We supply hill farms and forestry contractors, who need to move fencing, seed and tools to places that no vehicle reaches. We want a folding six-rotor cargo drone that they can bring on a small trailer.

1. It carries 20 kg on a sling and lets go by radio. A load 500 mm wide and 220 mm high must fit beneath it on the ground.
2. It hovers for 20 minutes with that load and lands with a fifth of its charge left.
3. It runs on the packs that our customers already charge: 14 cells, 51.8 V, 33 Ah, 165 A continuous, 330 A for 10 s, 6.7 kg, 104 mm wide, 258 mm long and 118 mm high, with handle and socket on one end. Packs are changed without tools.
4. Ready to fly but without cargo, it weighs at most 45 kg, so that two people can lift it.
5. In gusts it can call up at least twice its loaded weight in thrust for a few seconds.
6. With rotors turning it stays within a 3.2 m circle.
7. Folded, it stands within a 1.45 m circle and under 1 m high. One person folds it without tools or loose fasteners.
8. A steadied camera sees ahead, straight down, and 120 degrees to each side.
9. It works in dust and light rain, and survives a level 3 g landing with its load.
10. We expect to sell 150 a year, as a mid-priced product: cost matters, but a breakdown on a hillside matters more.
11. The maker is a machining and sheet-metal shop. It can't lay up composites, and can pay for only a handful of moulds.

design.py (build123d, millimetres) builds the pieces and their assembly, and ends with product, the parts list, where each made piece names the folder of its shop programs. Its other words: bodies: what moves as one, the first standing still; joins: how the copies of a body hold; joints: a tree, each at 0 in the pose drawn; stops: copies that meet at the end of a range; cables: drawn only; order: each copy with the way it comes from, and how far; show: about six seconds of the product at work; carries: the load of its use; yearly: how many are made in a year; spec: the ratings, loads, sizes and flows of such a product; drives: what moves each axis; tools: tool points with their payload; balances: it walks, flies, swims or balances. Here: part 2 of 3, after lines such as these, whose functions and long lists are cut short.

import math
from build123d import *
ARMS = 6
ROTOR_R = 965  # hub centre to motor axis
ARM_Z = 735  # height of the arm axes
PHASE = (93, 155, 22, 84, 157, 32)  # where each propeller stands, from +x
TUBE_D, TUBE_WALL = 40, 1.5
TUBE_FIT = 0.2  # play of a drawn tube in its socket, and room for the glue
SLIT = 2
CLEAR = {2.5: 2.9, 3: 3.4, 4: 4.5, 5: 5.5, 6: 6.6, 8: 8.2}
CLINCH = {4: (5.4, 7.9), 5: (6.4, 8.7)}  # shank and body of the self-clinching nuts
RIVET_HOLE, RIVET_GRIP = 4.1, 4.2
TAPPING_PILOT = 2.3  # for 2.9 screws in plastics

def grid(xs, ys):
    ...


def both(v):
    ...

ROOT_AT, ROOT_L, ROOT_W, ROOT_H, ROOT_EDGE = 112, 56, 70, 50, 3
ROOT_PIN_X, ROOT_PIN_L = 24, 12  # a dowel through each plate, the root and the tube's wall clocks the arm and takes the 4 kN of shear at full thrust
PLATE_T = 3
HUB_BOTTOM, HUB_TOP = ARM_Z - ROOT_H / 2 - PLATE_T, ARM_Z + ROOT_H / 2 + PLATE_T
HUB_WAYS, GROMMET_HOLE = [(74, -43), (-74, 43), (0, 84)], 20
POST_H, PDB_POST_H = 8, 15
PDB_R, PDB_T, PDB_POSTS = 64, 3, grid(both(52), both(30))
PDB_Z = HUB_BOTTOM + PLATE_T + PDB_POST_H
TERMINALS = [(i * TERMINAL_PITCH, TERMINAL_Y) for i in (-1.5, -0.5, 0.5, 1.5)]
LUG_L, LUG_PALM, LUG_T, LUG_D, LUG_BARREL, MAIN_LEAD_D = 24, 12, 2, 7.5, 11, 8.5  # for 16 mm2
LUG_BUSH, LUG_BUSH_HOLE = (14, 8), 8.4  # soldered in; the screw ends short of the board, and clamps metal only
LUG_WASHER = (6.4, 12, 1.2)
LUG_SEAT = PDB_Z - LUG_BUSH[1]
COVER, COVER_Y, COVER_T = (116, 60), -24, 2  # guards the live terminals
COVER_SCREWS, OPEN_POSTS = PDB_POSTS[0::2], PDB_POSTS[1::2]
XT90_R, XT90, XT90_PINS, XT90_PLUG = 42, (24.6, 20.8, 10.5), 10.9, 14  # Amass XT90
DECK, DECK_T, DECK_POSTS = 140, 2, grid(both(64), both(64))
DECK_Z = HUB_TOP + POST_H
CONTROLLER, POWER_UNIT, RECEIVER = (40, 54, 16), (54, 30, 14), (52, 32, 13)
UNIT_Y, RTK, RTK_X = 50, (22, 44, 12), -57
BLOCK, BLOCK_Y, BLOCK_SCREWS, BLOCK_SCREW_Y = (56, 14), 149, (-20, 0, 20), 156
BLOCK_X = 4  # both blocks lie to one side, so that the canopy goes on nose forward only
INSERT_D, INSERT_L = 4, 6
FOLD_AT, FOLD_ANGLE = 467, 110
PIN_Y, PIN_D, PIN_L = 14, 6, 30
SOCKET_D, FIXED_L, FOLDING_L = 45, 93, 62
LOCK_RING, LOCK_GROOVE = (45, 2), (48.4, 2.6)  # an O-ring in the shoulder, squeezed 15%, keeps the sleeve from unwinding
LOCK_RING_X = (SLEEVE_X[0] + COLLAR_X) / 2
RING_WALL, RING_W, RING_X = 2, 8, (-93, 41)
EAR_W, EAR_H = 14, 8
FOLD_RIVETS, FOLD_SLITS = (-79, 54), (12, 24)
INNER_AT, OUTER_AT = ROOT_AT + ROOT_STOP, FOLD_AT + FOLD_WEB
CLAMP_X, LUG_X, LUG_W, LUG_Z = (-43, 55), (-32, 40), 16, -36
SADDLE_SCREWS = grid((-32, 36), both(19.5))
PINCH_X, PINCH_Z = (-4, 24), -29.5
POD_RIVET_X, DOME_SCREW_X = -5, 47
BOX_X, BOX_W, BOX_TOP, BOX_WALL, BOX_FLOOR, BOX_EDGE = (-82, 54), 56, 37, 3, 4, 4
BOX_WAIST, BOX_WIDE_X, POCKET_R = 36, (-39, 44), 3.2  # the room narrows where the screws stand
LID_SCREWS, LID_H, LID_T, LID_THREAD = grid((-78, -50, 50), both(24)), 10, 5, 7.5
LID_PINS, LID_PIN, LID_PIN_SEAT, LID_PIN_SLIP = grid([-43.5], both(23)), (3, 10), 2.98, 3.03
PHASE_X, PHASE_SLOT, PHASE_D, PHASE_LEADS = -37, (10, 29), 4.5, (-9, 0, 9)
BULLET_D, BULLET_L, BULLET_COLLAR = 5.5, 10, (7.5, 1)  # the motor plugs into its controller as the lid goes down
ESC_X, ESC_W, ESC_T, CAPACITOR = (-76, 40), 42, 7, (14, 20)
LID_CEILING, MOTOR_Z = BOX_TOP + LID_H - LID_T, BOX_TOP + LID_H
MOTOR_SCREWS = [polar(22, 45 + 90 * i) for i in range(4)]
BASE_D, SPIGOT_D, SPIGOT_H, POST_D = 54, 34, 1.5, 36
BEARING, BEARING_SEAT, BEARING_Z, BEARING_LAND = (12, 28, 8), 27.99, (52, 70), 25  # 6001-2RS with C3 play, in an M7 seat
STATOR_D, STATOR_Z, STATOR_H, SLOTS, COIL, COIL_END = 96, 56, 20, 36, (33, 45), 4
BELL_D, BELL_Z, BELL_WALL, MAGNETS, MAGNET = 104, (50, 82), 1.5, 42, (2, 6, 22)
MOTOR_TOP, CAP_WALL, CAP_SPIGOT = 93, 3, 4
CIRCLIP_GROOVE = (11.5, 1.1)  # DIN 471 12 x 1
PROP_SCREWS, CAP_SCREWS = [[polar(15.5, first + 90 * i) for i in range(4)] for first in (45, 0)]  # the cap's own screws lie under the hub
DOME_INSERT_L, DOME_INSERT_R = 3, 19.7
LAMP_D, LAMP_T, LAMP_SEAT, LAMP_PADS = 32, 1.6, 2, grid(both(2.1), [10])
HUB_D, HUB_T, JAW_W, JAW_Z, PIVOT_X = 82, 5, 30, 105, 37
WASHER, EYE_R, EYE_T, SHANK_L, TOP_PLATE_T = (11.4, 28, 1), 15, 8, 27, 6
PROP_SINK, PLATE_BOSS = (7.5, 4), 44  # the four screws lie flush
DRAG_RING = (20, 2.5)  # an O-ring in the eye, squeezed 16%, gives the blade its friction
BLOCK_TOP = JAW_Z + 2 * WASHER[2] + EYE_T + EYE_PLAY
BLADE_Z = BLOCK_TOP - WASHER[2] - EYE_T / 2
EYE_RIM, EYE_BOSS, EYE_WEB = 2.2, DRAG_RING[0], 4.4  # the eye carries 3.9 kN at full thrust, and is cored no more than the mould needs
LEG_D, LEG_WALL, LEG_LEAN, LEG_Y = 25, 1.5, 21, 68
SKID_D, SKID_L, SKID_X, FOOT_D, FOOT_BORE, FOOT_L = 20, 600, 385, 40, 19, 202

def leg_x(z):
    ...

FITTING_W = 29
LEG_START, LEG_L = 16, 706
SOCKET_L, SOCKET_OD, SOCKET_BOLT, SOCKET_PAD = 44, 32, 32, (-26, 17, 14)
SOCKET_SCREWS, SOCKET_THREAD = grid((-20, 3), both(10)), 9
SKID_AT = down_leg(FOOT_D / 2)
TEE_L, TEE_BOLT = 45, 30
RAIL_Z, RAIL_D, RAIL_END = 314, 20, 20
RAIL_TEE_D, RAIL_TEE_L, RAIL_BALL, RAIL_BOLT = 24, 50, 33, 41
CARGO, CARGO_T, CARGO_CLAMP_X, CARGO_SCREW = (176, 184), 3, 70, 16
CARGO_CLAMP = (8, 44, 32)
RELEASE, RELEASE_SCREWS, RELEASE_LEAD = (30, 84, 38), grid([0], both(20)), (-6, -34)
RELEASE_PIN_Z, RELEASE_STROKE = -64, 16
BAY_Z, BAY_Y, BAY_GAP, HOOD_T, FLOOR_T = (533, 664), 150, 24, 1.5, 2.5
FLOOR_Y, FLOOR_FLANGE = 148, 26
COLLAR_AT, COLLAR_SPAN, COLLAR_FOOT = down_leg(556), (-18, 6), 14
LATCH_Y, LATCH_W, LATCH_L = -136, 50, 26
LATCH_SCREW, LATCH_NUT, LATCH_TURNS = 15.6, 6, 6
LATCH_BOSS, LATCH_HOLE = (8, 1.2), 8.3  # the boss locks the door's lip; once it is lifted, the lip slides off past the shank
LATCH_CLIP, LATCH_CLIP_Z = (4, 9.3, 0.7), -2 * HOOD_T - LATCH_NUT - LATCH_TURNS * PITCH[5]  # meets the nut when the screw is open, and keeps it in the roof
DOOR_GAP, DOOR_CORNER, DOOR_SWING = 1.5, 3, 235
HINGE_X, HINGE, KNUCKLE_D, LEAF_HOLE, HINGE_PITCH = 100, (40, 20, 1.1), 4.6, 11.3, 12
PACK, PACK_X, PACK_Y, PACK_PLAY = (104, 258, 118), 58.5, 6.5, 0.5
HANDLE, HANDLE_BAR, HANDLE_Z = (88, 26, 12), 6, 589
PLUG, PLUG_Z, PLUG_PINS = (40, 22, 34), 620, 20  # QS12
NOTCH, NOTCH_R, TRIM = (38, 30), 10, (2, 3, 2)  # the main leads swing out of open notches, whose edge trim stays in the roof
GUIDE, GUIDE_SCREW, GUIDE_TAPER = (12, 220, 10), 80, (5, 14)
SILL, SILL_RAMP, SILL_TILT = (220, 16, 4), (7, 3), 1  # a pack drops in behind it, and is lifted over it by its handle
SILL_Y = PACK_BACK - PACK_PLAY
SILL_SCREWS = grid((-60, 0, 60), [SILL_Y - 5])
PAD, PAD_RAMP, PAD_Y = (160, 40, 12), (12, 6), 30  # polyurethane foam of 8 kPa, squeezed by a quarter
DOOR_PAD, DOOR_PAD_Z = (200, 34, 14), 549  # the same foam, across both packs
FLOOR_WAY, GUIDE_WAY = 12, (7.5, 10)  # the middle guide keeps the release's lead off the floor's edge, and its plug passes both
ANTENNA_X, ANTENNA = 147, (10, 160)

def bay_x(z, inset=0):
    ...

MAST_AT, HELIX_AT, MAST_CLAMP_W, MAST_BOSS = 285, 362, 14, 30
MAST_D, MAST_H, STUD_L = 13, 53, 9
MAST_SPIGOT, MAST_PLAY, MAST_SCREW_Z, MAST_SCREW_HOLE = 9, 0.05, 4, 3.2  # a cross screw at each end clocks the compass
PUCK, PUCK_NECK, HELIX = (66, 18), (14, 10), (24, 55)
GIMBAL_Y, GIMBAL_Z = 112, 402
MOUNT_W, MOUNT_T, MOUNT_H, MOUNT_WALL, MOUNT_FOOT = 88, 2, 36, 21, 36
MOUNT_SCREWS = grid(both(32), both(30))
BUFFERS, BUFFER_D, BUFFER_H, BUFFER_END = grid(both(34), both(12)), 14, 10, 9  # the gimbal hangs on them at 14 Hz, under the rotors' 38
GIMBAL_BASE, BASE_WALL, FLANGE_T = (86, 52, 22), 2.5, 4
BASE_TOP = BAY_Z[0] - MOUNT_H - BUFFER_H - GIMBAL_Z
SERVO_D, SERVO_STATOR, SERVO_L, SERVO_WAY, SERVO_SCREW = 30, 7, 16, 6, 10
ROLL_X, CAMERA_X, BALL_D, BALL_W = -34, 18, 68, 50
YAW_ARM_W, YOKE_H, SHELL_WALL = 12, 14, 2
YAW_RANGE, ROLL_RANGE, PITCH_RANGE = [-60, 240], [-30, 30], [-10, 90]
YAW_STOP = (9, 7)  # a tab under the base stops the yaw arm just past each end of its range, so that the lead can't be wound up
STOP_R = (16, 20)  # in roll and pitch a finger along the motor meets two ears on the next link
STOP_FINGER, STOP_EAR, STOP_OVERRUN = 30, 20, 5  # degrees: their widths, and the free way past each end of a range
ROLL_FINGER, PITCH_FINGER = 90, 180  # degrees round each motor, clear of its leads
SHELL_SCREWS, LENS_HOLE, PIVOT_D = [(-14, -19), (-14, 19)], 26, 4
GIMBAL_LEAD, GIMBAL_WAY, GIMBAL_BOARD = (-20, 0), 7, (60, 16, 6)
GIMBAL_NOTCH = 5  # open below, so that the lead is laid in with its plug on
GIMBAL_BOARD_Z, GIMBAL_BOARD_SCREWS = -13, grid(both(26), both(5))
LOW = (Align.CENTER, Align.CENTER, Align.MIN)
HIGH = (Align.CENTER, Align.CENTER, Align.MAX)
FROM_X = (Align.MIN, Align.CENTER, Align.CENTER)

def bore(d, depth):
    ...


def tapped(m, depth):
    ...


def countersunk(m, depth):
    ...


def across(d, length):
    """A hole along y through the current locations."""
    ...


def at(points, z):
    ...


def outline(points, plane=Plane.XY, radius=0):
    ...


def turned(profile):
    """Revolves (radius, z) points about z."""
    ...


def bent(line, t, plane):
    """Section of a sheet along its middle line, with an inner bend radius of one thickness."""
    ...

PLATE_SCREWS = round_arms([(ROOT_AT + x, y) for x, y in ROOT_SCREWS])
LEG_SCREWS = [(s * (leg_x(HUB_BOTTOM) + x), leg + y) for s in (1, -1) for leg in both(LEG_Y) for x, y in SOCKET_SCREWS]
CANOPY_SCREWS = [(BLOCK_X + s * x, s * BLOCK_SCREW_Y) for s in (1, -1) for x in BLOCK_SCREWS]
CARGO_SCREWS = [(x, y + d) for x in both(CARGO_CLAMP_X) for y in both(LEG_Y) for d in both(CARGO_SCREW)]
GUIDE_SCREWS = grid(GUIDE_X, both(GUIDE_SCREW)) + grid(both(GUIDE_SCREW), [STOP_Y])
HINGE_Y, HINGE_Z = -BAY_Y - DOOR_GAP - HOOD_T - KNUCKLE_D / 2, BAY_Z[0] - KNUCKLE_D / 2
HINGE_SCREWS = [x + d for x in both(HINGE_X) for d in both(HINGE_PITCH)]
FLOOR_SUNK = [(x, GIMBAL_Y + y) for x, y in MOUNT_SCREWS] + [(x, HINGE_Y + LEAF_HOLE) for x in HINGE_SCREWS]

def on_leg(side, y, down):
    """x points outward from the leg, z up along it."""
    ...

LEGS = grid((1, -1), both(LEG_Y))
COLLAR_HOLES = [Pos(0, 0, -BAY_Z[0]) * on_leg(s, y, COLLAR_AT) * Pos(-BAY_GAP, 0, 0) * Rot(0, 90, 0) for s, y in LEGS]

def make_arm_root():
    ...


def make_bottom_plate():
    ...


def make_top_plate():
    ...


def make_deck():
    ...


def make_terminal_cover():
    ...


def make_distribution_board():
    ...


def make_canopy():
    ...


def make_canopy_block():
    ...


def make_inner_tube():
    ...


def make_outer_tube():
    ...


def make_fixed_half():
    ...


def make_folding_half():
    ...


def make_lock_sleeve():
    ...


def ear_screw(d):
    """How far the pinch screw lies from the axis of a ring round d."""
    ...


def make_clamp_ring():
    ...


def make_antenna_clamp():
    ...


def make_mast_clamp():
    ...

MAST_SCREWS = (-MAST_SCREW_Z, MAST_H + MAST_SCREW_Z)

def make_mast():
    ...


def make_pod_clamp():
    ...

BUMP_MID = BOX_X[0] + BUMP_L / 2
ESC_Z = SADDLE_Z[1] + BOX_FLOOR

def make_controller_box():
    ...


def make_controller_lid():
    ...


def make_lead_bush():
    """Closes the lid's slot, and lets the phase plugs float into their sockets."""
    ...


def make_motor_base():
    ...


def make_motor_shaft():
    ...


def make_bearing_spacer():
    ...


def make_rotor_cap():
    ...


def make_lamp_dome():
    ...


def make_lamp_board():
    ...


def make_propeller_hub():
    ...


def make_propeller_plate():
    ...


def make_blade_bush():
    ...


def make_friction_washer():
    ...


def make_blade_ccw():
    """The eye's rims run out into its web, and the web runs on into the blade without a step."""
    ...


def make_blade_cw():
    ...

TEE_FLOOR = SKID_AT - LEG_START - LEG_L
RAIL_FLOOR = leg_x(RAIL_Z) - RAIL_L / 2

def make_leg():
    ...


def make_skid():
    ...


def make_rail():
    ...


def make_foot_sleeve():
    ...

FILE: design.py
def make_leg_socket():
    """The pad lies under z = 0; the leg leans toward +x."""
    leg = Rot(0, -LEG_LEAN, 0)
    shoulder = [(leg * Pos(x, 0, -LEG_START)).position for x in (-SOCKET_OD / 2 - 7, SOCKET_OD / 2)]
    inner, outer, thick = SOCKET_PAD
    with BuildPart() as socket:
        extrude(outline([(inner, 0), (inner, -thick), *[(p.X, p.Z) for p in shoulder], (outer, 0)], Plane.XZ), amount=FITTING_W / 2, both=True)
        with BuildSketch(Plane(leg * Pos(0, 0, -SOCKET_L))):
            Circle(SOCKET_OD / 2)
            Rectangle(SOCKET_OD, FITTING_W, mode=Mode.INTERSECT)
        extrude(amount=SOCKET_L - LEG_START)
        with Locations(leg * Pos(0, 0, -LEG_START)):
            bore(LEG_D + TUBE_FIT, SOCKET_L)
        with Locations(leg * Pos(0, 0, -SOCKET_L)):
            Cone((LEG_D + TUBE_FIT) / 2 + 0.5, (LEG_D + TUBE_FIT) / 2, 0.5, align=LOW, mode=Mode.SUBTRACT)
        with Locations(leg * Pos(0, 0, -SOCKET_BOLT)):
            across(CLEAR[4], SOCKET_OD)
        with at(SOCKET_SCREWS, 0):
            tapped(4, SOCKET_THREAD)
    return socket.part


def ball_tee(ball, d, length, hole, floor):
    """A socket along z with a ball round the origin."""
    with BuildPart() as tee:
        Sphere(ball / 2)
        Cylinder(d / 2, length, align=LOW)
        with Locations((0, 0, length)):
            bore(hole, length - floor)
            Cone(hole / 2, hole / 2 + 0.5, 0.5, align=HIGH, mode=Mode.SUBTRACT)
    return tee.part


def make_skid_tee():
    with BuildPart() as tee:
        add(ball_tee(FITTING_W, FITTING_W, TEE_L, LEG_D + TUBE_FIT, TEE_FLOOR))
        across(SKID_D + TUBE_FIT, 2 * FITTING_W)
        with Locations((0, 0, TEE_BOLT), Rot(0, 0, 90)):
            across(CLEAR[4], 2 * FITTING_W)
    return tee.part


def make_rail_tee():
    """The rail leaves along z; the leg passes near the x axis."""
    with BuildPart() as tee:
        add(ball_tee(RAIL_BALL, RAIL_TEE_D, RAIL_TEE_L, RAIL_D + TUBE_FIT, RAIL_FLOOR))
        Cylinder((LEG_D + TUBE_FIT) / 2, 2 * RAIL_BALL, rotation=(0, 90 - LEG_LEAN, 0), mode=Mode.SUBTRACT)
        with Locations((0, 0, 0), Pos(0, 0, RAIL_BOLT) * Rot(0, 0, 90)):
            across(CLEAR[4], 2 * RAIL_BALL)
    return tee.part


def make_bay_collar():
    with BuildPart() as collar:
        with BuildSketch(Plane.XY.offset(COLLAR_SPAN[0])) as section:
            Circle(FITTING_W / 2 + 1)
            Rectangle(BAY_GAP, COLLAR_FOOT, align=(Align.MAX, Align.CENTER))
            fillet([v for v in section.vertices() if -BAY_GAP < v.X < 0 and abs(v.Y) > 1], 6.2)
            Circle((LEG_D + TUBE_FIT) / 2, mode=Mode.SUBTRACT)
        extrude(amount=COLLAR_SPAN[1] - COLLAR_SPAN[0])
        with Locations(Rot(0, 0, 90)):
            across(CLEAR[4], 2 * BAY_GAP)
    return collar.part


def make_cargo_clamp():
    """About z; the plate lies on its +y side."""
    thick, wide, high = CARGO_CLAMP
    with BuildPart() as clamp:
        with BuildSketch() as section:
            Rectangle(wide, high)
            fillet(section.vertices().group_by(Axis.Y)[0], 3)
            Circle((RAIL_D + TUBE_FIT) / 2, mode=Mode.SUBTRACT)
            Rectangle(wide, SLIT + 1, align=(Align.MIN, Align.CENTER), mode=Mode.SUBTRACT)
        extrude(amount=thick)
        with Locations(*[Pos(x, high / 2, thick / 2) * Rot(-90, 0, 0) for x in both(CARGO_SCREW)]):
            bore(CLEAR[3], high / 2)
            tapped(3, high - 5)
    return clamp.part


def make_cargo_plate():
    with BuildPart() as plate:
        with BuildSketch():
            RectangleRounded(*CARGO, 4)
        extrude(amount=CARGO_T)
        for holes, d in ((CARGO_SCREWS, CLEAR[3]), (RELEASE_SCREWS, CLEAR[4]), ([RELEASE_LEAD], FLOOR_WAY)):
            with at(holes, CARGO_T):
                bore(d, CARGO_T)
    return plate.part


# ======== Battery bay; z = 0 is the floor's underside
BAY_H = BAY_Z[1] - BAY_Z[0]
HOOD_LINE = [(bay_x(z + BAY_Z[0], HOOD_T / 2), z) for z in (0, BAY_H - HOOD_T / 2)]
FLOOR_LINE = [(bay_x(z + BAY_Z[0], HOOD_T + FLOOR_T / 2), z) for z in (FLOOR_T / 2, FLOOR_FLANGE)]
HOOD_FRONT = BAY_Y - 2 * HOOD_T  # where the front wall's bend begins
ROOF_HALF = HOOD_LINE[1][0] - 1.5 * HOOD_T * math.tan(math.radians(90 - LEG_LEAN) / 2)


def notch(grow=0):
    """The plan of a notch, from the roof's rear edge at y = 0."""
    with BuildSketch() as plan:
        Rectangle(NOTCH[0] + 2 * grow, NOTCH[1] + grow, align=(Align.CENTER, Align.MIN))
        fillet(plan.vertices().group_by(Axis.Y)[-1], NOTCH_R + grow)
    return plan.sketch


def bay_end(top):
    """Outline of the front wall and the door."""
    right = [(bay_x(BAY_Z[0]), 0), (bay_x(BAY_Z[0] + top), top)]
    return right + [(-x, z) for x, z in right[::-1]]


def make_bay_hood():
    with BuildPart() as hood:
        line = HOOD_LINE + [(-x, z) for x, z in HOOD_LINE[::-1]]
        extrude(bent(line, HOOD_T, Plane.XZ.offset(BAY_Y)), amount=BAY_Y + HOOD_FRONT, dir=(0, 1, 0))
        wall, roof = BAY_Y - HOOD_T / 2, BAY_H - HOOD_T / 2
        extrude(bent([(HOOD_FRONT - 5, roof), (wall, roof), (wall, BAY_H - 10)], HOOD_T, Plane.YZ), amount=ROOF_HALF, both=True)
        extrude(outline(bay_end(BAY_H - 3 * HOOD_T), Plane.XZ.offset(-BAY_Y)), amount=HOOD_T, dir=(0, -1, 0))
        for holes, d in (([HUB_WAYS[2]], GROMMET_HOLE), ([(0, LATCH_Y)], CLINCH[5][0])):
            with at(holes, BAY_H):
                bore(d, HOOD_T)
        for x in both(PACK_X):
            extrude(Pos(x, -BAY_Y, BAY_H) * notch(), amount=-HOOD_T, mode=Mode.SUBTRACT)
        with Locations(*COLLAR_HOLES):
            Cylinder(CLEAR[5] / 2, 4 * HOOD_T, mode=Mode.SUBTRACT)
    return hood.part


def make_bay_floor():
    with BuildPart() as floor:
        line = FLOOR_LINE[::-1] + [(-x, z) for x, z in FLOOR_LINE]
        extrude(bent(line, FLOOR_T, Plane.XZ.offset(BAY_Y)), amount=BAY_Y + FLOOR_Y, dir=(0, 1, 0))
        with at(FLOOR_SUNK, FLOOR_T):
            countersunk(3, FLOOR_T)
        for holes, d in ((GUIDE_SCREWS + SILL_SCREWS, CLEAR[3]), (grid(both(ANTENNA_X), [0]), CLEAR[6]), ([(0, 0)], FLOOR_WAY)):
            with at(holes, FLOOR_T):
                bore(d, FLOOR_T)
        with Locations(*COLLAR_HOLES):
            bore(CLINCH[4][0], HOOD_T + FLOOR_T)
    return floor.part


DOOR_Y = -BAY_Y - DOOR_GAP  # its inner face
DOOR_TOP = BAY_H + HOOD_T / 2


def make_bay_door():
    with BuildPart() as door:
        extrude(outline(bay_end(BAY_H - 2 * HOOD_T), Plane.XZ.offset(-DOOR_Y), DOOR_CORNER), amount=HOOD_T, dir=(0, -1, 0))
        wall = DOOR_Y - HOOD_T / 2
        extrude(bent([(wall, BAY_H - 10), (wall, DOOR_TOP), (wall + LATCH_L, DOOR_TOP)], HOOD_T, Plane.YZ), amount=LATCH_W / 2, both=True)
        with Locations((0, LATCH_Y, BAY_H + HOOD_T)):
            bore(LATCH_HOLE, HOOD_T)
            Box(CLEAR[5], 2 * LATCH_L, HOOD_T, align=(Align.CENTER, Align.MIN, Align.MAX), mode=Mode.SUBTRACT)  # the way out past the shank
        with Locations(*[(x, wall, LEAF_HOLE - KNUCKLE_D / 2) for x in HINGE_SCREWS]):
            across(CLEAR[3], HOOD_T)
    return door.part


def block(size):
    with BuildPart() as part:
        Box(*size, align=LOW)
    return part.part


def make_pack_guide():
    (wide, long, high), (narrower, ramp) = GUIDE, GUIDE_TAPER
    side = [(wide / 2 - narrower, -long / 2), (wide / 2, ramp - long / 2), (wide / 2, long / 2 - ramp), (wide / 2 - narrower, long / 2)]
    with BuildPart() as guide:
        extrude(outline(side + [(-x, y) for x, y in side[::-1]]), amount=high)
        with BuildSketch():
            SlotOverall(GUIDE_WAY[1], GUIDE_WAY[0], rotation=90)
        extrude(amount=high, mode=Mode.SUBTRACT)
        with at(grid([0], both(GUIDE_SCREW)), high):
            bore(TAPPING_PILOT, high)
    return guide.part


def sill_section():
    """Square toward the packs, with a ramp behind."""
    _, wide, high = SILL
    return [(0, 0), (0, high), (SILL_RAMP[0] - wide, high), (-wide, high - SILL_RAMP[1]), (-wide, 0)]


def make_pack_sill():
    with BuildPart() as sill:
        extrude(outline(sill_section(), Plane.YZ), amount=SILL[0] / 2, both=True)
        with at([(x, y - SILL_Y) for x, y in SILL_SCREWS], SILL[2]):
            countersunk(3, SILL[2])
    return sill.part


def pad_section():
    """With ramps, so that a pack slides under it."""
    half, high = PAD[1] / 2, PAD[2]
    side = [(half, 0), (half, high - PAD_RAMP[1]), (half - PAD_RAMP[0], high)]
    return side + [(-y, z) for y, z in side[::-1]]


def make_bay_pad():
    with BuildPart() as pad:
        extrude(outline(pad_section(), Plane.YZ), amount=PAD[0] / 2, both=True)
    return pad.part


def make_door_pad():
    return block(DOOR_PAD)


# ======== Gimbal
MOUNT_LINE = [(MOUNT_FOOT, -MOUNT_T / 2), (MOUNT_WALL - MOUNT_T / 2, -MOUNT_T / 2), (MOUNT_WALL - MOUNT_T / 2, MOUNT_T / 2 - MOUNT_H)]
YAW_FACE = BASE_TOP - FLANGE_T - SERVO_L
PITCH_FACE = -BALL_W / 2 + 5  # the pitch motor sits a little inside the ball


def make_gimbal_mount():
    with BuildPart() as mount:
        extrude(bent(MOUNT_LINE + [(-y, z) for y, z in MOUNT_LINE[::-1]], MOUNT_T, Plane.YZ), amount=MOUNT_W / 2, both=True)
        with at(MOUNT_SCREWS, 0):
            bore(CLEAR[3], MOUNT_T)
        with Locations((0, -MOUNT_FOOT, -MOUNT_T / 2)):
            Box(7, 15, 2 * MOUNT_T, mode=Mode.SUBTRACT)  # room for the head of the middle guide's screw
        with at(BUFFERS, MOUNT_T - MOUNT_H):
            bore(CLEAR[4], MOUNT_T)
    return mount.part


def servo_holes(depth):
    bore(SERVO_WAY, depth)
    with at(grid([0], both(SERVO_SCREW)), 0):
        bore(CLEAR[2.5], depth)


def sector(plane, middle, angle, inner=STOP_R[0]):
    """Section of a stop's finger or ear, on a plane across its motor."""
    with BuildSketch(plane) as section:
        with BuildLine() as arc:
            CenterArc((0, 0), (inner + STOP_R[1]) / 2, middle - angle / 2, angle)
        trace(arc.line, line_width=STOP_R[1] - inner)
    return section.sketch


def stop_ears(plane, finger, travel, inner=STOP_R[0]):
    apart = STOP_FINGER / 2 + STOP_OVERRUN + STOP_EAR / 2
    for middle in (finger - max(travel) - apart, finger - min(travel) + apart):
        extrude(sector(plane, middle, STOP_EAR, inner), amount=FLANGE_T)


def make_gimbal_base():
    wide, deep, high = GIMBAL_BASE
    with BuildPart() as base:
        with BuildSketch():
            RectangleRounded(wide, deep, 8)
        extrude(amount=-high)
        fillet(base.edges().group_by(Axis.Z)[-1], 1.5)
        with BuildSketch(Plane.XY.offset(-FLANGE_T)):
            RectangleRounded(wide - 2 * BASE_WALL, deep - 2 * BASE_WALL, 8 - BASE_WALL)
        extrude(amount=-high, mode=Mode.SUBTRACT)
        with Locations((0, (deep - BASE_WALL) / 2, -high)):
            Box(YAW_STOP[0], BASE_WALL, YAW_STOP[1], align=HIGH)
        servo_holes(FLANGE_T)
        for holes, d in ((BUFFERS, CLEAR[4]), ([GIMBAL_LEAD], GIMBAL_WAY)):
            with at(holes, 0):
                bore(d, FLANGE_T)
        with BuildSketch(Plane.YZ.offset(-wide / 2)), Locations((0, -high)):
            SlotCenterToCenter(2 * GIMBAL_NOTCH, GIMBAL_NOTCH, rotation=90)
        extrude(amount=BASE_WALL, mode=Mode.SUBTRACT)
        with Locations(*[(x, deep / 2, GIMBAL_BOARD_Z + z) for x, z in GIMBAL_BOARD_SCREWS]):
            across(CLEAR[2.5], 2 * BASE_WALL)
    return base.part


def make_yaw_arm():
    r, back = SERVO_D / 2, ROLL_X - SERVO_L
    top = YAW_FACE - FLANGE_T
    with BuildPart() as arm:
        with Locations((0, 0, YAW_FACE)):
            Cylinder(r, FLANGE_T, align=HIGH)
        with Locations(Pos(back, 0, 0) * Rot(0, -90, 0)):
            Cylinder(r, FLANGE_T, align=LOW)
        side = [(-5, top + 1), (-24, top + 1), (back - 7, r + 11), (back - 7, 6), (back - 1, 6), (back - 1, r + 8), (-22, top - 6), (-5, top - 6)]
        extrude(outline(side, Plane.XZ, 2), amount=YAW_ARM_W / 2, both=True)
        extrude(sector(Plane.YZ.offset(back - FLANGE_T), ROLL_FINGER, STOP_FINGER), amount=SERVO_L + 2 * FLANGE_T)
        with Locations((0, 0, YAW_FACE), Pos(back, 0, 0) * Rot(0, 90, 0)):
            servo_holes(FLANGE_T)
    return arm.part


YOKE_Y = (PITCH_FACE - SERVO_L, BALL_W / 2 + 1)  # inner faces of its two arms


def make_roll_yoke():
    r = SERVO_D / 2
    right, left = YOKE_Y[0] - FLANGE_T / 2, YOKE_Y[1] + FLANGE_T / 2
    back = ROLL_X + FLANGE_T / 2
    with BuildPart() as yoke:
        with BuildSketch():
            with BuildLine() as middle:
                FilletPolyline((CAMERA_X, right), (back, right), (back, left), (CAMERA_X, left), radius=13)
            trace(middle.line, line_width=FLANGE_T)
        extrude(amount=YOKE_H / 2, both=True)
        with Locations((back, 0, 0)):
            Cylinder(r, FLANGE_T, rotation=(0, 90, 0))
        with Locations((CAMERA_X, right, 0), (CAMERA_X, left, 0)):
            Cylinder(r, FLANGE_T, rotation=(90, 0, 0))
        stop_ears(Plane.YZ.offset(ROLL_X), ROLL_FINGER, ROLL_RANGE, r - 1)
        tip = Plane.XZ.shift_origin((CAMERA_X, 0, 0)).offset(YOKE_Y[1])  # as near to the ball as the left arm
        extrude(sector(tip, PITCH_FINGER, STOP_FINGER), amount=tip.origin.Y - right)
        with Locations(Pos(ROLL_X, 0, 0) * Rot(0, -90, 0), Pos(CAMERA_X, YOKE_Y[0], 0) * Rot(-90, 0, 0)):
            servo_holes(FLANGE_T)
        with Locations((CAMERA_X, left, 0)):
            across(PIVOT_D + 0.2, FLANGE_T)
    return yoke.part


def camera_shell(driven):
    """Half of the ball, on the +z side of its seam; the lens looks along +x."""
    r, side = BALL_D / 2, BALL_W / 2
    seat = -PITCH_FACE if driven else side
    with BuildPart() as room:
        Sphere(r - SHELL_WALL)
        Box(BALL_D, BALL_D, 2 * (seat - FLANGE_T), mode=Mode.INTERSECT)
    with BuildPart() as shell:
        Sphere(r)
        Box(BALL_D, BALL_D, side, align=LOW, mode=Mode.INTERSECT)
        add(room.part, mode=Mode.SUBTRACT)
        with at(SHELL_SCREWS, 0):
            Cylinder(3.5, seat - 1 - 2 * (not driven), align=LOW)
        with Locations(Pos(r, 0, 0) * Rot(0, 90, 0)):
            bore(LENS_HOLE, r / 2)
        if driven:
            with Locations((0, 0, side)):
                bore(SERVO_D + 2, side - seat)
            stop_ears(Plane.XY.offset(side), PITCH_FINGER, [-end for end in PITCH_RANGE])  # its z points against the pitch axis
            with Locations((0, 0, seat)):
                servo_holes(FLANGE_T)
            with at(SHELL_SCREWS, 9):
                bore(1.7, 9)
        else:
            with Locations((0, 0, side)):
                bore(PIVOT_D + 0.3, FLANGE_T)
            with at(SHELL_SCREWS, side):
                bore(4.8, side - 3)
                bore(2.5, side)
    return shell.part


def make_camera_shell_right():
    return camera_shell(True)


def make_camera_shell_left():
    return camera_shell(False)


# ======== Bought units
def make_stator_stack():
    with BuildPart() as stack:
        with BuildSketch(Plane.XY.offset(STATOR_Z)):
            Circle(COIL[0] - 1)
            Circle(COIL[0] - 6, mode=Mode.SUBTRACT)
            Circle(POST_D / 2 + 2.5)
            with PolarLocations(0, 3):
                Rectangle(2 * COIL[0] - 8, 4)
            with PolarLocations(COIL[0] - 2, SLOTS):
                Rectangle(COIL[1] - COIL[0] + 3.5, 2.4, align=(Align.MIN, Align.CENTER))
            with PolarLocations(STATOR_D / 2 - 0.1, SLOTS):
                Rectangle(2, 6, align=(Align.MAX, Align.CENTER))
            Circle(POST_D / 2 + 0.02, mode=Mode.SUBTRACT)
        extrude(amount=STATOR_H)
    return stack.part


def make_stator_windings():
    with BuildPart() as coils:
        with Locations((0, 0, STATOR_Z + STATOR_H / 2)), PolarLocations(COIL[0], SLOTS):
            Box(COIL[1] - COIL[0], 5.4, STATOR_H + 2 * COIL_END, align=FROM_X)
            Box(COIL[1] - COIL[0], 2.4, STATOR_H, align=FROM_X, mode=Mode.SUBTRACT)
        turned([(COIL[0] - 1, STATOR_Z - 3), (COIL[0] + 1, STATOR_Z - 3), (COIL[0] + 1, STATOR_Z - 1), (COIL[0] - 1, STATOR_Z - 1)])  # the links between the coils
    return coils.part


def make_magnet_ring():
    r = BELL_D / 2
    with BuildPart() as ring:
        turned([(r - BELL_WALL, BELL_Z[0]), (r - 0.5, BELL_Z[0]), (r, BELL_Z[0] + 0.5), (r, BELL_Z[1]), (r - BELL_WALL, BELL_Z[1])])
        with Locations((0, 0, STATOR_Z + STATOR_H / 2)), PolarLocations(r - BELL_WALL - MAGNET[0], MAGNETS):
            Box(MAGNET[0] + 0.2, *MAGNET[1:], align=FROM_X)
    return ring.part


def make_speed_controller():
    with BuildPart() as esc:
        with Locations((sum(ESC_X) / 2, 0, ESC_Z)):
            Box(ESC_X[1] - ESC_X[0], ESC_W - 10, ESC_T, align=LOW)
        with Locations((sum(BOX_WIDE_X) / 2, 0, ESC_Z)):
            Box(BOX_WIDE_X[1] - BOX_WIDE_X[0] - 8, ESC_W, ESC_T, align=LOW)
        sockets = LID_CEILING - BULLET_COLLAR[1]
        with Locations((PHASE_X, 0, ESC_Z)):
            Box(*PHASE_SLOT, sockets - ESC_Z, align=LOW)
        with at(grid([PHASE_X], PHASE_LEADS), sockets):
            bore(BULLET_D, BULLET_L)
        with at(grid([BUMP_MID], both(CAPACITOR[0] / 2 + 0.5)), ESC_Z + ESC_T):
            Cylinder(CAPACITOR[0] / 2, CAPACITOR[1], align=LOW)
    return esc.part


def make_phase_plug():
    """Its solder cup stands on z = 0."""
    r, collar, tip = BULLET_D / 2, BULLET_COLLAR[1], -BULLET_COLLAR[1] - BULLET_L
    with BuildPart() as plug:
        turned([(0, tip), (r - 1, tip), (r, tip + 1), (r, -collar), (BULLET_COLLAR[0] / 2, -collar), (BULLET_COLLAR[0] / 2, 0), (r, 0), (r, LID_T), (0, LID_T)])
    return plug.part


def make_gimbal_controller():
    with BuildPart() as board:
        Box(*GIMBAL_BOARD, align=LOW)
        with at(GIMBAL_BOARD_SCREWS, GIMBAL_BOARD[2]):
            bore(2.5, GIMBAL_BOARD[2])
    return board.part


def make_notch_trim():
    """A channel round a notch; the roof lies from z = 0 down to its thickness."""
    web, grip, lip = TRIM
    with BuildPart() as trim:
        extrude(Pos(0, 0, lip) * notch(grip), amount=-HOOD_T - 2 * lip)
        extrude(notch(grip), amount=-HOOD_T, mode=Mode.SUBTRACT)
        extrude(notch(), amount=-HOOD_T)
        extrude(Pos(0, 0, lip) * notch(-web), amount=-HOOD_T - 2 * lip, mode=Mode.SUBTRACT)
    return trim.part


def unit(size, radius=3):
    """A cased electronic unit."""
    with BuildPart() as case:
        Box(*size, align=LOW)
        fillet(case.edges().filter_by(Axis.Z), radius)
        chamfer(case.edges().group_by(Axis.Z)[-1], 1)
    return case.part


def make_battery():
    with BuildPart() as pack:
        Box(*PACK, align=LOW)
        fillet(pack.edges().filter_by(Axis.Y), 5)
        with Locations((0, -PACK[1] / 2, PLUG_Z - BAY_Z[0] - FLOOR_T)):
            Box(PLUG[0] - 4, 32, 14, mode=Mode.SUBTRACT)  # QS12 socket
        with BuildSketch(Plane.XY.offset(HANDLE_Z - BAY_Z[0] - FLOOR_T)), Locations((0, -PACK[1] / 2)):
            RectangleRounded(HANDLE[0], 2 * HANDLE[1], 10)
            RectangleRounded(HANDLE[0] - 2 * HANDLE_BAR, 2 * (HANDLE[1] - HANDLE_BAR), 4, mode=Mode.SUBTRACT)
        extrude(amount=HANDLE[2] / 2, both=True)
    return pack.part


def make_battery_plug():
    with BuildPart() as plug:
        Box(*PLUG, align=(Align.CENTER, Align.MAX, Align.CENTER))
        fillet(plug.edges().filter_by(Axis.Y), 4)
        Box(PLUG[0] - 4, 15, 14, align=(Align.CENTER, Align.MIN, Align.CENTER))
    return plug.part


def xt90_shape(inset):
    """The keyed outline of an XT90 connector."""
    w, h = XT90[1] / 2 - inset, XT90[2] / 2 - inset
    return [(y, z + XT90[2] / 2) for y, z in ((-w, -h), (w - 2, -h), (w, 2 - h), (w, h - 2), (w - 2, h), (-w, h))]


def make_arm_socket():
    with BuildPart() as socket:
        extrude(outline(xt90_shape(0), Plane.YZ), amount=XT90[0])
        extrude(outline(xt90_shape(1), Plane.YZ.offset(XT90[0])), amount=-12, mode=Mode.SUBTRACT)
    return socket.part


def make_arm_plug():
    with BuildPart() as plug:
        extrude(outline(xt90_shape(0), Plane.YZ), amount=XT90_PLUG)
        extrude(outline(xt90_shape(1), Plane.YZ), amount=-11)
    return plug.part


def make_ring_terminal():
    r, neck = LUG_PALM / 2, LUG_L - LUG_BARREL
    with BuildPart() as lug:
        with BuildSketch():
            Circle(r)
            with Locations((r / 2, 0)):
                Rectangle(r + 0.2, LUG_PALM)
            Circle(LUG_WASHER[0] / 2, mode=Mode.SUBTRACT)
        extrude(amount=LUG_T)
        with BuildSketch(Plane.YZ.offset(r)), Locations((0, LUG_T / 2)):
            RectangleRounded(LUG_PALM, LUG_T, 0.2 * LUG_T)
        with BuildSketch(Plane.YZ.offset(neck)), Locations((0, LUG_D / 2)):
            RectangleRounded(LUG_D, LUG_D, LUG_D / 2 - 0.02)
        loft()
        with Locations(Pos(LUG_L, 0, LUG_D / 2) * Rot(0, 90, 0)):
            Cylinder(LUG_D / 2, LUG_BARREL, align=HIGH)
            bore(5.5, LUG_BARREL)
        with Locations((neck + 1.3, 0, LUG_D)):
            Cylinder(0.8, LUG_D, mode=Mode.SUBTRACT)  # to see that the wire is home
    return lug.part


def make_terminal_bush():
    """The board lies on z = 0."""
    with BuildPart() as bush:
        Cylinder(LUG_BUSH[0] / 2, LUG_BUSH[1], align=HIGH)
        Cylinder(LUG_BUSH_HOLE / 2 - 0.05, PDB_T, align=LOW)
        with Locations((0, 0, PDB_T)):
            bore(6, LUG_BUSH[1] + PDB_T)
    return bush.part


def make_satellite_receiver():
    with BuildPart() as puck:
        with Locations((0, 0, PUCK_NECK[1])):
            Cylinder(PUCK[0] / 2, PUCK[1], align=LOW)
        fillet(puck.edges().group_by(Axis.Z)[-1], 7)
        chamfer(puck.edges().group_by(Axis.Z)[0], 4)
        Cylinder(PUCK_NECK[0] / 2, PUCK_NECK[1], align=LOW)
        with Locations((0, 0, PUCK_NECK[1])):
            bore(MAST_SPIGOT, PUCK_NECK[1])
        with Locations((0, PUCK_NECK[0] / 2, MAST_SCREW_Z)):
            across(MAST_SCREW_HOLE, PUCK_NECK[0])
    return puck.part

def whip(d, length):
    """An antenna on an M6 stud."""
    with BuildPart() as rod:
        Cylinder(d / 2, length, align=LOW)
        fillet(rod.edges().group_by(Axis.Z)[-1], 2.5)
        Cylinder(3, STUD_L, align=HIGH)
    return rod.part


def servo_part(length, face):
    """Stator or rotor of a gimbal motor, from its mounting face on z = 0."""
    with BuildPart() as part:
        Cylinder(SERVO_D / 2, length, align=HIGH)
        chamfer(part.edges(), 0.5)
        if face:
            Cylinder(SERVO_WAY / 2 + 2, SERVO_L - 2, align=HIGH)
        else:
            with Locations((0, 0, -1.9)):
                bore(SERVO_WAY + 4.06, length)
        bore(SERVO_WAY, SERVO_L)
        with at(grid([0], both(SERVO_SCREW)), 0):
            bore(2.5, 5.5)
    return part.part


def make_camera():
    with BuildPart() as camera:
        with Locations((6, 0, 0)):
            Box(26, 24, 28)
        with Locations(Pos(BALL_D / 2, 0, 0) * Rot(0, 90, 0)):
            Cylinder(LENS_HOLE / 2 - 0.05, 16, align=HIGH)
            Cone(6, 10.5, 2, align=HIGH, mode=Mode.SUBTRACT)
    return camera.part


def make_release_body():
    wide, long, high = RELEASE
    with BuildPart() as body:
        Box(wide, long, high, align=HIGH)
        fillet(body.edges().filter_by(Axis.Z), 4)
        with Locations((0, 14, -high)):
            Box(16, 56, -RELEASE_PIN_Z - high + 9, align=HIGH)
        with Locations((0, 0, -high - 8)):
            Box(wide, 12, high, align=HIGH, mode=Mode.SUBTRACT)  # the mouth for the load's sling
        with Locations((0, 13, RELEASE_PIN_Z)):
            across(6.06, 56)
        with Locations((0, 14 + RELEASE_STROKE / 2, RELEASE_PIN_Z)):
            across(10, RELEASE_STROKE + 4)
        with at(RELEASE_SCREWS, 0):
            bore(4, 10)
    return body.part


def make_release_pin():
    with BuildPart() as pin:
        with Locations((0, 5, 0)):
            Cylinder(3, 28, rotation=(90, 0, 0))
        with Locations((0, 14, 0)):
            Cylinder(4.7, 4, rotation=(90, 0, 0))
    return pin.part


def hinge_leaf(fixed):
    """The pin lies along x; the leaf reaches along y, with its back at z = half the knuckle."""
    long, wide, t = HINGE
    r = KNUCKLE_D / 2
    with BuildPart() as leaf:
        with Locations((0, r + 0.2, r)):
            Box(long, wide - r - 0.2, t, align=(Align.CENTER, Align.MIN, Align.MAX))
        for x, length in [(x, long / 3) for x in both(long / 3)] if fixed else [(0, long / 3 - 0.2)]:
            with Locations((x, 0, 0)):
                Cylinder(r, length, rotation=(0, 90, 0))
                with Locations((0, 0, r)):
                    Box(length, r + 0.2, t, align=(Align.CENTER, Align.MIN, Align.MAX))
        Cylinder(1.2 if fixed else 1.23, long, rotation=(0, 90, 0), mode=Mode.ADD if fixed else Mode.SUBTRACT)
        with at(grid(both(HINGE_PITCH), [LEAF_HOLE]), r):
            bore(CLEAR[3], t)
    return leaf.part


# ======== Standard parts
def hexagon(af, height, z=0, mode=Mode.ADD):
    with BuildSketch(Plane.XY.offset(z)) as sketch:
        RegularPolygon(af / 2, 6, major_radius=False)
    extrude(sketch.sketch, amount=height, mode=mode)


def screw(kind, m, length):
    """ISO 4762 cap, ISO 7380 button, ISO 10642 countersunk, or a pan-head tapping screw."""
    r, tip = m / 2, 0.12 * m
    if kind == "cap":
        d, k = {4: 7, 3: 5.5}[m], m
        head = [(r, 0), (d / 2, 0), (d / 2, 0.9 * k), (0.45 * d, k), (0, k)]
    elif kind == "sunk":
        k = 0
        head = [(r, -0.62 * m), (1.12 * m, 0), (0, 0)]
    else:
        d, k = {2.2: (4.2, 1.8), 2.5: (4.7, 1.4), 2.9: (5.5, 2.4), 3: (5.7, 1.65), 4: (7.6, 2.2), 6: (10.5, 3.3), 8: (14, 4.4)}[m]
        head = [(r, 0), (d / 2, 0), (d / 2, 0.2 * k), (0.41 * d, 0.65 * k), (0.24 * d, k), (0, k)]
    with BuildPart() as part:
        turned([(0, -length), (r - tip, -length), (r, tip - length), *head])
        hexagon(m * (0.75 if kind == "cap" else 0.62), -0.35 * m, k, Mode.SUBTRACT)
    return part.part


def nut(m, height, collar=0):
    af = {3: 5.5, 4: 7, 6: 10}[m]
    with BuildPart() as part:
        hexagon(af, height)
        if collar:
            Cylinder(0.46 * af, height + collar, align=LOW)
        Cylinder(m / 2, height + collar, align=LOW, mode=Mode.SUBTRACT)
    return part.part


def standoff(height):
    with BuildPart() as part:
        with BuildSketch():
            RegularPolygon(5.5 / 2, 6, major_radius=False, rotation=30)
        extrude(amount=height)
        Cylinder(1.5, height, align=LOW, mode=Mode.SUBTRACT)
    return part.part


def ring(inside, outside, height, align=LOW):
    with BuildPart() as part:
        Cylinder(outside / 2, height, align=align)
        Cylinder(inside / 2, height, align=align, mode=Mode.SUBTRACT)
    return part.part


def o_ring(inside, cord):
    with BuildPart() as part:
        Torus((inside + cord) / 2, cord / 2)
    return part.part


def clinch_nut(m, height=2):
    shank, body = CLINCH[m]
    with BuildPart() as part:
        turned([(m / 2, -0.9), (shank / 2, -0.9), (shank / 2, 0), (body / 2, 0), (body / 2, height), (m / 2, height)])
    return part.part


def dowel(d, length):
    with BuildPart() as part:
        Cylinder(d / 2, length, align=LOW)
        chamfer(part.edges().filter_by(GeomType.CIRCLE), d / 10)
    return part.part


def make_rivet():
    with BuildPart() as part:
        turned([(0, 0.5), (1.2, 0.5), (1.2, 1.7), (2.7, 1.4), (4.2, 0.6), (4.2, 0), (2, 0), (2, -RIVET_GRIP), (2.9, -RIVET_GRIP - 0.4), (2.9, -RIVET_GRIP - 2),
                (2.1, -RIVET_GRIP - 4), (0, -RIVET_GRIP - 4)])
    return part.part


def make_circlip():
    inner = CIRCLIP_GROOVE[0] / 2
    with BuildPart() as clip:
        with BuildSketch():
            with Locations((0, 0.35)):
                Circle(inner + 1.45)
            with Locations((-3.3, -6.6), (3.3, -6.6)):
                Circle(1.7)
                Circle(0.85, mode=Mode.SUBTRACT)
            Circle(inner, mode=Mode.SUBTRACT)
            Rectangle(3.3, 2 * inner, align=(Align.CENTER, Align.MAX), mode=Mode.SUBTRACT)
        extrude(amount=1)
    return clip.part


def grommet(t):
    """The panel lies from z = 0 down to -t."""
    r, lip, flange = GROMMET_HOLE / 2, 2.5, 2
    with BuildPart() as part:
        with Locations((0, 0, flange / 2), (0, 0, -t - flange / 2)):
            Cylinder(r + lip, flange)
        fillet(part.edges(), 0.4 * flange)
        Cylinder(r, t, align=HIGH)
        with Locations((0, 0, flange)):
            bore(2 * (r - lip), t + 2 * flange)
    return part.part


def make_buffer():
    """A hollow ball with a stud at each end."""
    with BuildPart() as part:
        with BuildSketch(Plane.XZ):
            with BuildLine():
                for wall in (0, 1):
                    foot, top = (BUFFER_END / 2 - wall / 2, 1.5 * wall), (BUFFER_END / 2 - wall / 2, BUFFER_H - 1.5 * wall)
                    ThreePointArc(foot, (BUFFER_D / 2 - wall, BUFFER_H / 2), top)
                    Line(foot, (0, foot[1]))
                    Line(top, (0, top[1]))
                Line((0, 0), (0, 1.5))
                Line((0, BUFFER_H), (0, BUFFER_H - 1.5))
            make_face()
        revolve(axis=Axis.Z)
        with Locations((0, 0, -5), (0, 0, BUFFER_H + 5)):
            Cylinder(2, 10)
        with Locations((0, BUFFER_D / 2, BUFFER_H / 2)):
            across(1, 4)  # its vent
    return part.part


def make_thumb_screw():
    """The door's lip has its top on z = 0."""
    boss, deep, groove, clip = LATCH_BOSS[0] / 2, -LATCH_BOSS[1], LATCH_CLIP[0] / 2, LATCH_CLIP_Z
    with BuildPart() as part:
        turned([(0, -LATCH_SCREW), (2, -LATCH_SCREW), (2.5, 0.5 - LATCH_SCREW), (2.5, clip - 0.8), (groove, clip - 0.8), (groove, clip), (2.5, clip), (2.5, deep),
                (boss, deep), (boss, 0), (6, 0), (6, 7.5), (9.5, 7.5), (10, 8), (10, 11), (9.5, 11.5), (0, 11.5)])
        with Locations((0, 0, 9.5)), PolarLocations(10, 24):
            Box(0.7, 0.7, 4, rotation=(0, 0, 45), mode=Mode.SUBTRACT)
    return part.part


def make_screw_clip():
    """Pushed on from the side; its top lies on z = 0."""
    inside, outside, t = LATCH_CLIP
    with BuildPart() as clip:
        Cylinder(outside / 2, t, align=HIGH)
        bore(inside, t)
        Box(0.85 * inside, outside, t, align=(Align.CENTER, Align.MIN, Align.MAX), mode=Mode.SUBTRACT)
    return clip.part


# ======== Where things stand; a turn in these names points a part's z that way
UP, DOWN = Rot(0, 0, 0), Rot(180, 0, 0)
TO_X, BACK_X, TO_Y, BACK_Y = Rot(0, 90, 0), Rot(0, -90, 0), Rot(-90, 0, 0), Rot(90, 0, 0)
ALONG = Plane.YZ.location  # z along the arm, y up
ARM = [Rot(0, 0, 60 * k) * Pos(0, 0, ARM_Z) for k in range(ARMS)]
FOLD = [a * Pos(FOLD_AT, 0, 0) for a in ARM]
POD = [a * Pos(ROTOR_R, 0, 0) for a in ARM]
ROTOR = [p * Rot(0, 0, PHASE[k] - 60 * k) for k, p in enumerate(POD)]
PIVOT = [[r * Rot(0, 0, turn) * Pos(PIVOT_X, 0, 0) for turn in (0, 180)] for r in ROTOR]
MASTS = [ARM[0] * Pos(MAST_AT, 0, 0), ARM[3] * Pos(HELIX_AT, 0, 0)]
BAY = Pos(0, 0, BAY_Z[0])
GIMBAL = Pos(0, GIMBAL_Y, GIMBAL_Z)
CAMERA = GIMBAL * Pos(CAMERA_X, 0, 0)
SERVOS = [GIMBAL * Pos(0, 0, BASE_TOP - FLANGE_T), GIMBAL * Pos(ROLL_X - SERVO_L, 0, 0) * BACK_X, CAMERA * Pos(0, YOKE_Y[0], 0) * BACK_Y]
RAIL_TEES = [Pos(0, y, RAIL_Z) * Rot(0, 0, 90 - 90 * s) * Pos(leg_x(RAIL_Z), 0, 0) * BACK_X for s, y in LEGS]
PACKS = [Pos(x, PACK_Y, BAY_Z[0] + FLOOR_T) for x in both(PACK_X)]
HINGES = [Pos(x, HINGE_Y, HINGE_Z) for x in both(HINGE_X)]
# bolts through the gear's fittings: where each crosses, pointing to its head, and the width that it clamps
CROSS_BOLTS = [(on_leg(s, y, down) * turn, FITTING_W) for s, y in LEGS
               for down, turn in ((SOCKET_BOLT, TO_Y if s * y > 0 else BACK_Y), (SKID_AT - TEE_BOLT, TO_Y if s * y > 0 else BACK_Y), (SKID_AT, TO_X))]
BALL_BOLTS = [(t * (TO_Y if s * y > 0 else BACK_Y), RAIL_BALL) for t, (s, y) in zip(RAIL_TEES, LEGS)]
RAIL_BOLTS = [(t * Pos(0, 0, RAIL_BOLT) * TO_X, RAIL_TEE_D) for t in RAIL_TEES]
SIDES = [Rot(-90, 0, 0) * Pos(0, 0, SOCKET_D / 2), Rot(90, 0, 0) * Pos(0, 0, SOCKET_D / 2)]

if __name__ == "__main__":
    root, inner_tube, outer_tube = make_arm_root(), make_inner_tube(), make_outer_tube()
    fixed_half, folding_half, sleeve, clamp_ring = make_fixed_half(), make_folding_half(), make_lock_sleeve(), make_clamp_ring()
    pod_clamp, box, lid, esc = make_pod_clamp(), make_controller_box(), make_controller_lid(), make_speed_controller()
    motor_base, shaft, cap, circlip = make_motor_base(), make_motor_shaft(), make_rotor_cap(), make_circlip()
    stack, windings, magnets = make_stator_stack(), make_stator_windings(), make_magnet_ring()
    inner_race, outer_race = ring(BEARING[0], 17.1, BEARING[2]), ring(17.2, BEARING[1], BEARING[2])
    dome, lamp, hub, hub_plate, washer = make_lamp_dome(), make_lamp_board(), make_propeller_hub(), make_propeller_plate(), make_friction_washer()
    blade_cw, blade_ccw, blade_bush, drag_ring = make_blade_cw(), make_blade_ccw(), make_blade_bush(), o_ring(*DRAG_RING)
    leg, skid, rail, foot = make_leg(), make_skid(), make_rail(), make_foot_sleeve()
    leg_socket, skid_tee, rail_tee, collar, cargo_clamp = make_leg_socket(), make_skid_tee(), make_rail_tee(), make_bay_collar(), make_cargo_clamp()
    canopy_block, trim, guide, lead_bush = make_canopy_block(), make_notch_trim(), make_pack_guide(), make_lead_bush()
    battery, battery_plug, arm_socket, arm_plug, lug = make_battery(), make_battery_plug(), make_arm_socket(), make_arm_plug(), make_ring_terminal()
    servo_stator, servo_rotor = servo_part(SERVO_STATOR, False), servo_part(SERVO_L - SERVO_STATOR - 0.3, True)
    fixed_leaf, moving_leaf, antenna, lug_bush = hinge_leaf(True), hinge_leaf(False), whip(*ANTENNA), make_terminal_bush()
    rivet, deck_post, buffer, insert, fold_pin = make_rivet(), standoff(POST_H), make_buffer(), ring(3, INSERT_D, INSERT_L, HIGH), dowel(PIN_D, PIN_L)
    hub_grommet, roof_grommet, clinch_m4, short_insert = grommet(PLATE_T), grommet(HOOD_T), clinch_nut(4), ring(3, INSERT_D, DOME_INSERT_L, HIGH)
    spacer, phase_plug, lock_ring, lug_washer = make_bearing_spacer(), make_phase_plug(), o_ring(*LOCK_RING), ring(*LUG_WASHER, HIGH)
    board_post, root_pin, lid_pin = standoff(PDB_POST_H), dowel(PIN_D, ROOT_PIN_L), dowel(*LID_PIN)
    lock_nut, small_nut, thin_nut = nut(4, 3.2, 1.8), nut(3, 2.4, 1.6), nut(6, 3)
    button = {size: screw("button", *size) for size in ((2.5, 8), (3, 6), (3, 8), (3, 10), (3, 16), (3, 25), (4, 10), (4, 30), (4, 35), (4, 40), (6, 10), (8, 25))}
    socket_head = {size: screw("cap", *size) for size in ((3, 14), (4, 12), (4, 16), (4, 35), (4, 50))}
    sunk = {size: screw("sunk", *size) for size in ((3, 10), (3, 12), (4, 10))}
    tapping = {size: screw("pan", *size) for size in ((2.2, 9.5), (2.9, 9.5))}

    assembly = Compound(children=[
        Pos(0, 0, HUB_BOTTOM) * make_bottom_plate(),  # Bottom plate-1
        Pos(0, 0, HUB_TOP - PLATE_T) * make_top_plate(),  # Top plate-1
        *[a * Pos(ROOT_AT, 0, 0) * root for a in ARM],  # Arm root
        *[a * turn * Pos(ROOT_AT + ROOT_PIN_X, 0, HUB_TOP - ARM_Z - ROOT_PIN_L) * root_pin for a in ARM for turn in (UP, DOWN)],  # Root pin
        *[Pos(x, y, HUB_BOTTOM) * DOWN * button[4, 10] for x, y in PLATE_SCREWS],  # Bottom screw
        *[Pos(x, y, HUB_TOP) * button[4, 10] for x, y in PLATE_SCREWS],  # Top screw
        *[Pos(x, y, HUB_BOTTOM + PLATE_T) * hub_grommet for x, y in HUB_WAYS],  # Hub grommet
        *[Pos(x, y, HUB_BOTTOM + PLATE_T) * board_post for x, y in PDB_POSTS],  # Board standoff
        *[Pos(x, y, HUB_TOP) * deck_post for x, y in DECK_POSTS],  # Standoff
        *[Pos(x, y, HUB_BOTTOM) * DOWN * button[3, 8] for x, y in OPEN_POSTS],  # Post screw
        *[Pos(x, y, HUB_TOP - PLATE_T) * DOWN * button[3, 6] for x, y in DECK_POSTS],  # Standoff screw
        Pos(0, 0, HUB_BOTTOM - COVER_T) * make_terminal_cover(),  # Terminal cover-1
        *[Pos(x, y, HUB_BOTTOM - COVER_T) * DOWN * button[3, 10] for x, y in COVER_SCREWS],  # Cover screw
        *[Pos(x, y, PDB_Z + PDB_T) * button[3, 8] for x, y in PDB_POSTS],  # Board screw
        *[Pos(x, y, DECK_Z + DECK_T) * button[3, 6] for x, y in DECK_POSTS],  # Deck screw
        Pos(0, 0, PDB_Z) * make_distribution_board(),  # Distribution board-1
        *[Rot(0, 0, 60 * k) * Pos(XT90_R, 0, PDB_Z + PDB_T) * arm_socket for k in range(ARMS)],  # Arm socket
        *[Rot(0, 0, 60 * k) * Pos(XT90_R + XT90[0], 0, PDB_Z + PDB_T) * arm_plug for k in range(ARMS)],  # Arm plug
        *[Pos(x, y, PDB_Z) * lug_bush for x, y in TERMINALS],  # Terminal bush
        *[Pos(x, y, LUG_SEAT) * Rot(0, 0, -90) * DOWN * lug for x, y in TERMINALS],  # Ring terminal
        *[Pos(x, y, LUG_SEAT - LUG_T) * lug_washer for x, y in TERMINALS],  # Terminal washer
        *[Pos(x, y, LUG_SEAT - LUG_T - LUG_WASHER[2]) * DOWN * button[6, 10] for x, y in TERMINALS],  # Terminal screw
        Pos(0, 0, DECK_Z) * make_deck(),  # Deck-1
        Pos(0, 0, DECK_Z + DECK_T) * unit(CONTROLLER),  # Flight controller-1
        Pos(0, -UNIT_Y, DECK_Z + DECK_T) * unit(POWER_UNIT),  # Power module-1
        Pos(0, UNIT_Y, DECK_Z + DECK_T) * unit(RECEIVER),  # Receiver-1
        Pos(RTK_X, 0, DECK_Z + DECK_T) * unit(RTK),  # RTK module-1
        Location() * make_canopy(),  # Canopy-1
        *[Pos(BLOCK_X, 0, 0) * Rot(0, 0, turn) * Pos(0, BLOCK_SCREW_Y, HUB_BOTTOM + PLATE_T) * canopy_block for turn in (0, 180)],  # Canopy block
        *[Pos(x, y, HUB_BOTTOM + PLATE_T) * DOWN * insert for x, y in CANOPY_SCREWS],  # Canopy insert
        *[Pos(x, y, HUB_BOTTOM) * DOWN * button[3, 8] for x, y in CANOPY_SCREWS],  # Canopy screw

        *[a * Pos(INNER_AT, 0, 0) * inner_tube for a in ARM],  # Inner tube
        *[a * Pos(OUTER_AT, 0, 0) * outer_tube for a in ARM],  # Outer tube
        *[f * fixed_half for f in FOLD],  # Fixed half
        *[f * folding_half for f in FOLD],  # Folding half
        *[f * Pos(0, PIN_Y, -PIN_L / 2) * fold_pin for f in FOLD],  # Fold pin
        *[f * ALONG * sleeve for f in FOLD],  # Lock sleeve
        *[f * Pos(LOCK_RING_X, 0, 0) * ALONG * lock_ring for f in FOLD],  # Lock ring
        *[f * Pos(x, 0, 0) * ALONG * clamp_ring for f in FOLD for x in RING_X],  # Clamp ring
        *[f * Pos(x + RING_W / 2, EAR_W / 2, -ear_screw(SOCKET_D)) * TO_Y * socket_head[3, 14] for f in FOLD for x in RING_X],  # Ring screw
        *[f * Pos(x, 0, 0) * side * rivet for f in FOLD for x in (*FOLD_RIVETS, ROTOR_R + POD_RIVET_X - FOLD_AT) for side in SIDES],  # Rivet
        MASTS[0] * Pos(-MAST_CLAMP_W / 2, 0, 0) * ALONG * make_mast_clamp(),  # Mast clamp-1
        MASTS[1] * Pos(-MAST_CLAMP_W / 2, 0, 0) * ALONG * make_antenna_clamp(),  # Antenna clamp-1
        *[m * Pos(0, EAR_W / 2, -ear_screw(TUBE_D)) * TO_Y * socket_head[3, 14] for m in MASTS],  # Mast screw
        MASTS[0] * Pos(0, 0, MAST_BOSS) * make_mast(),  # Mast-1
        MASTS[0] * Pos(0, 0, MAST_BOSS + MAST_H) * make_satellite_receiver(),  # Satellite receiver-1
        *[MASTS[0] * Pos(0, EAR_W / 2, MAST_BOSS + z) * TO_Y * button[3, 10] for z in MAST_SCREWS],  # Clocking screw
        MASTS[1] * Pos(0, 0, MAST_BOSS) * whip(*HELIX),  # Helical antenna-1

        *[p * pod_clamp for p in POD],  # Pod clamp
        *[p * Pos(x, LUG_W / 2, PINCH_Z) * TO_Y * socket_head[4, 16] for p in POD for x in PINCH_X],  # Pinch screw
        *[p * box for p in POD],  # Controller box
        *[p * Pos(x, y, ESC_Z) * sunk[4, 10] for p in POD for x, y in SADDLE_SCREWS],  # Saddle screw
        *[p * esc for p in POD],  # Speed controller
        *[p * lid for p in POD],  # Controller lid
        *[p * Pos(PHASE_X, 0, LID_CEILING) * lead_bush for p in POD],  # Lead bush
        *[p * Pos(PHASE_X, y, LID_CEILING) * phase_plug for p in POD for y in PHASE_LEADS],  # Phase plug
        *[p * Pos(x, y, BOX_TOP - LID_PIN[1] / 2) * lid_pin for p in POD for x, y in LID_PINS],  # Lid pin
        *[p * Pos(x, y, MOTOR_Z) * button[3, 16] for p in POD for x, y in LID_SCREWS],  # Lid screw
        *[p * motor_base for p in POD],  # Motor base
        *[p * Pos(x, y, LID_CEILING) * DOWN * socket_head[4, 12] for p in POD for x, y in MOTOR_SCREWS],  # Motor screw
        *[p * stack for p in POD],  # Stator stack
        *[p * windings for p in POD],  # Stator windings
        *[p * Pos(0, 0, z) * outer_race for p in POD for z in BEARING_Z],  # Bearing outer ring
        *[p * Pos(0, 0, z) * inner_race for p in POD for z in BEARING_Z],  # Bearing inner ring
        *[p * Pos(0, 0, BEARING_Z[0] + BEARING[2]) * spacer for p in POD],  # Bearing spacer
        *[r * shaft for r in ROTOR],  # Motor shaft
        *[r * Pos(0, 0, BEARING_Z[0] - 1) * circlip for r in ROTOR],  # Circlip
        *[r * magnets for r in ROTOR],  # Magnet ring
        *[r * cap for r in ROTOR],  # Rotor cap
        *[r * Pos(x, y, MOTOR_TOP) * sunk[3, 10] for r in ROTOR for x, y in CAP_SCREWS],  # Cap screw
        *[p * Pos(CLAMP_X[1], 0, 0) * ALONG * dome for p in POD],  # Lamp dome
        *[p * Pos(CLAMP_X[1] + LAMP_SEAT - LAMP_T, 0, 0) * ALONG * lamp for p in POD],  # Lamp board
        *[p * Pos(DOME_SCREW_X, 0, 0) * side * Pos(0, 0, DOME_INSERT_R - SOCKET_D / 2) * short_insert for p in POD for side in SIDES],  # Dome insert
        *[p * Pos(DOME_SCREW_X, 0, 0) * side * button[3, 6] for p in POD for side in SIDES],  # Dome screw

        *[r * hub for r in ROTOR],  # Propeller hub
        *[r * Pos(0, 0, BLOCK_TOP) * hub_plate for r in ROTOR],  # Propeller plate
        *[r * Pos(x, y, BLOCK_TOP + TOP_PLATE_T - PROP_SINK[1]) * socket_head[4, 35] for r in ROTOR for x, y in PROP_SCREWS],  # Propeller screw
        *[p * Pos(0, 0, BLOCK_TOP + TOP_PLATE_T) * button[8, 25] for pair in PIVOT for p in pair],  # Blade screw
        *[p * Pos(0, 0, z) * washer for pair in PIVOT for p in pair for z in (JAW_Z, BLOCK_TOP - WASHER[2])],  # Friction washer
        *[p * Pos(0, 0, JAW_Z) * blade_bush for pair in PIVOT for p in pair],  # Blade bush
        *[p * Pos(0, 0, (JAW_Z + WASHER[2] + BLADE_Z - EYE_WEB / 2) / 2) * drag_ring for pair in PIVOT for p in pair],  # Drag ring
        *[p * Pos(0, 0, BLADE_Z) * blade_cw for pair in PIVOT[0::2] for p in pair],  # Blade CW
        *[p * Pos(0, 0, BLADE_Z) * blade_ccw for pair in PIVOT[1::2] for p in pair],  # Blade CCW

        *[on_leg(s, y, 0) * Rot(0, LEG_LEAN, 0) * leg_socket for s, y in LEGS],  # Leg socket
        *[Pos(x, y, HUB_BOTTOM + PLATE_T) * button[4, 10] for x, y in LEG_SCREWS],  # Socket screw
        *[on_leg(s, y, LEG_START) * TO_X * leg for s, y in LEGS],  # Leg
        *[on_leg(s, y, SKID_AT) * skid_tee for s, y in LEGS],  # Skid tee
        *[on_leg(s, 0, SKID_AT) * TO_X * Rot(0, 0, 90) * Pos(-SKID_L / 2, 0, 0) * skid for s in (1, -1)],  # Skid
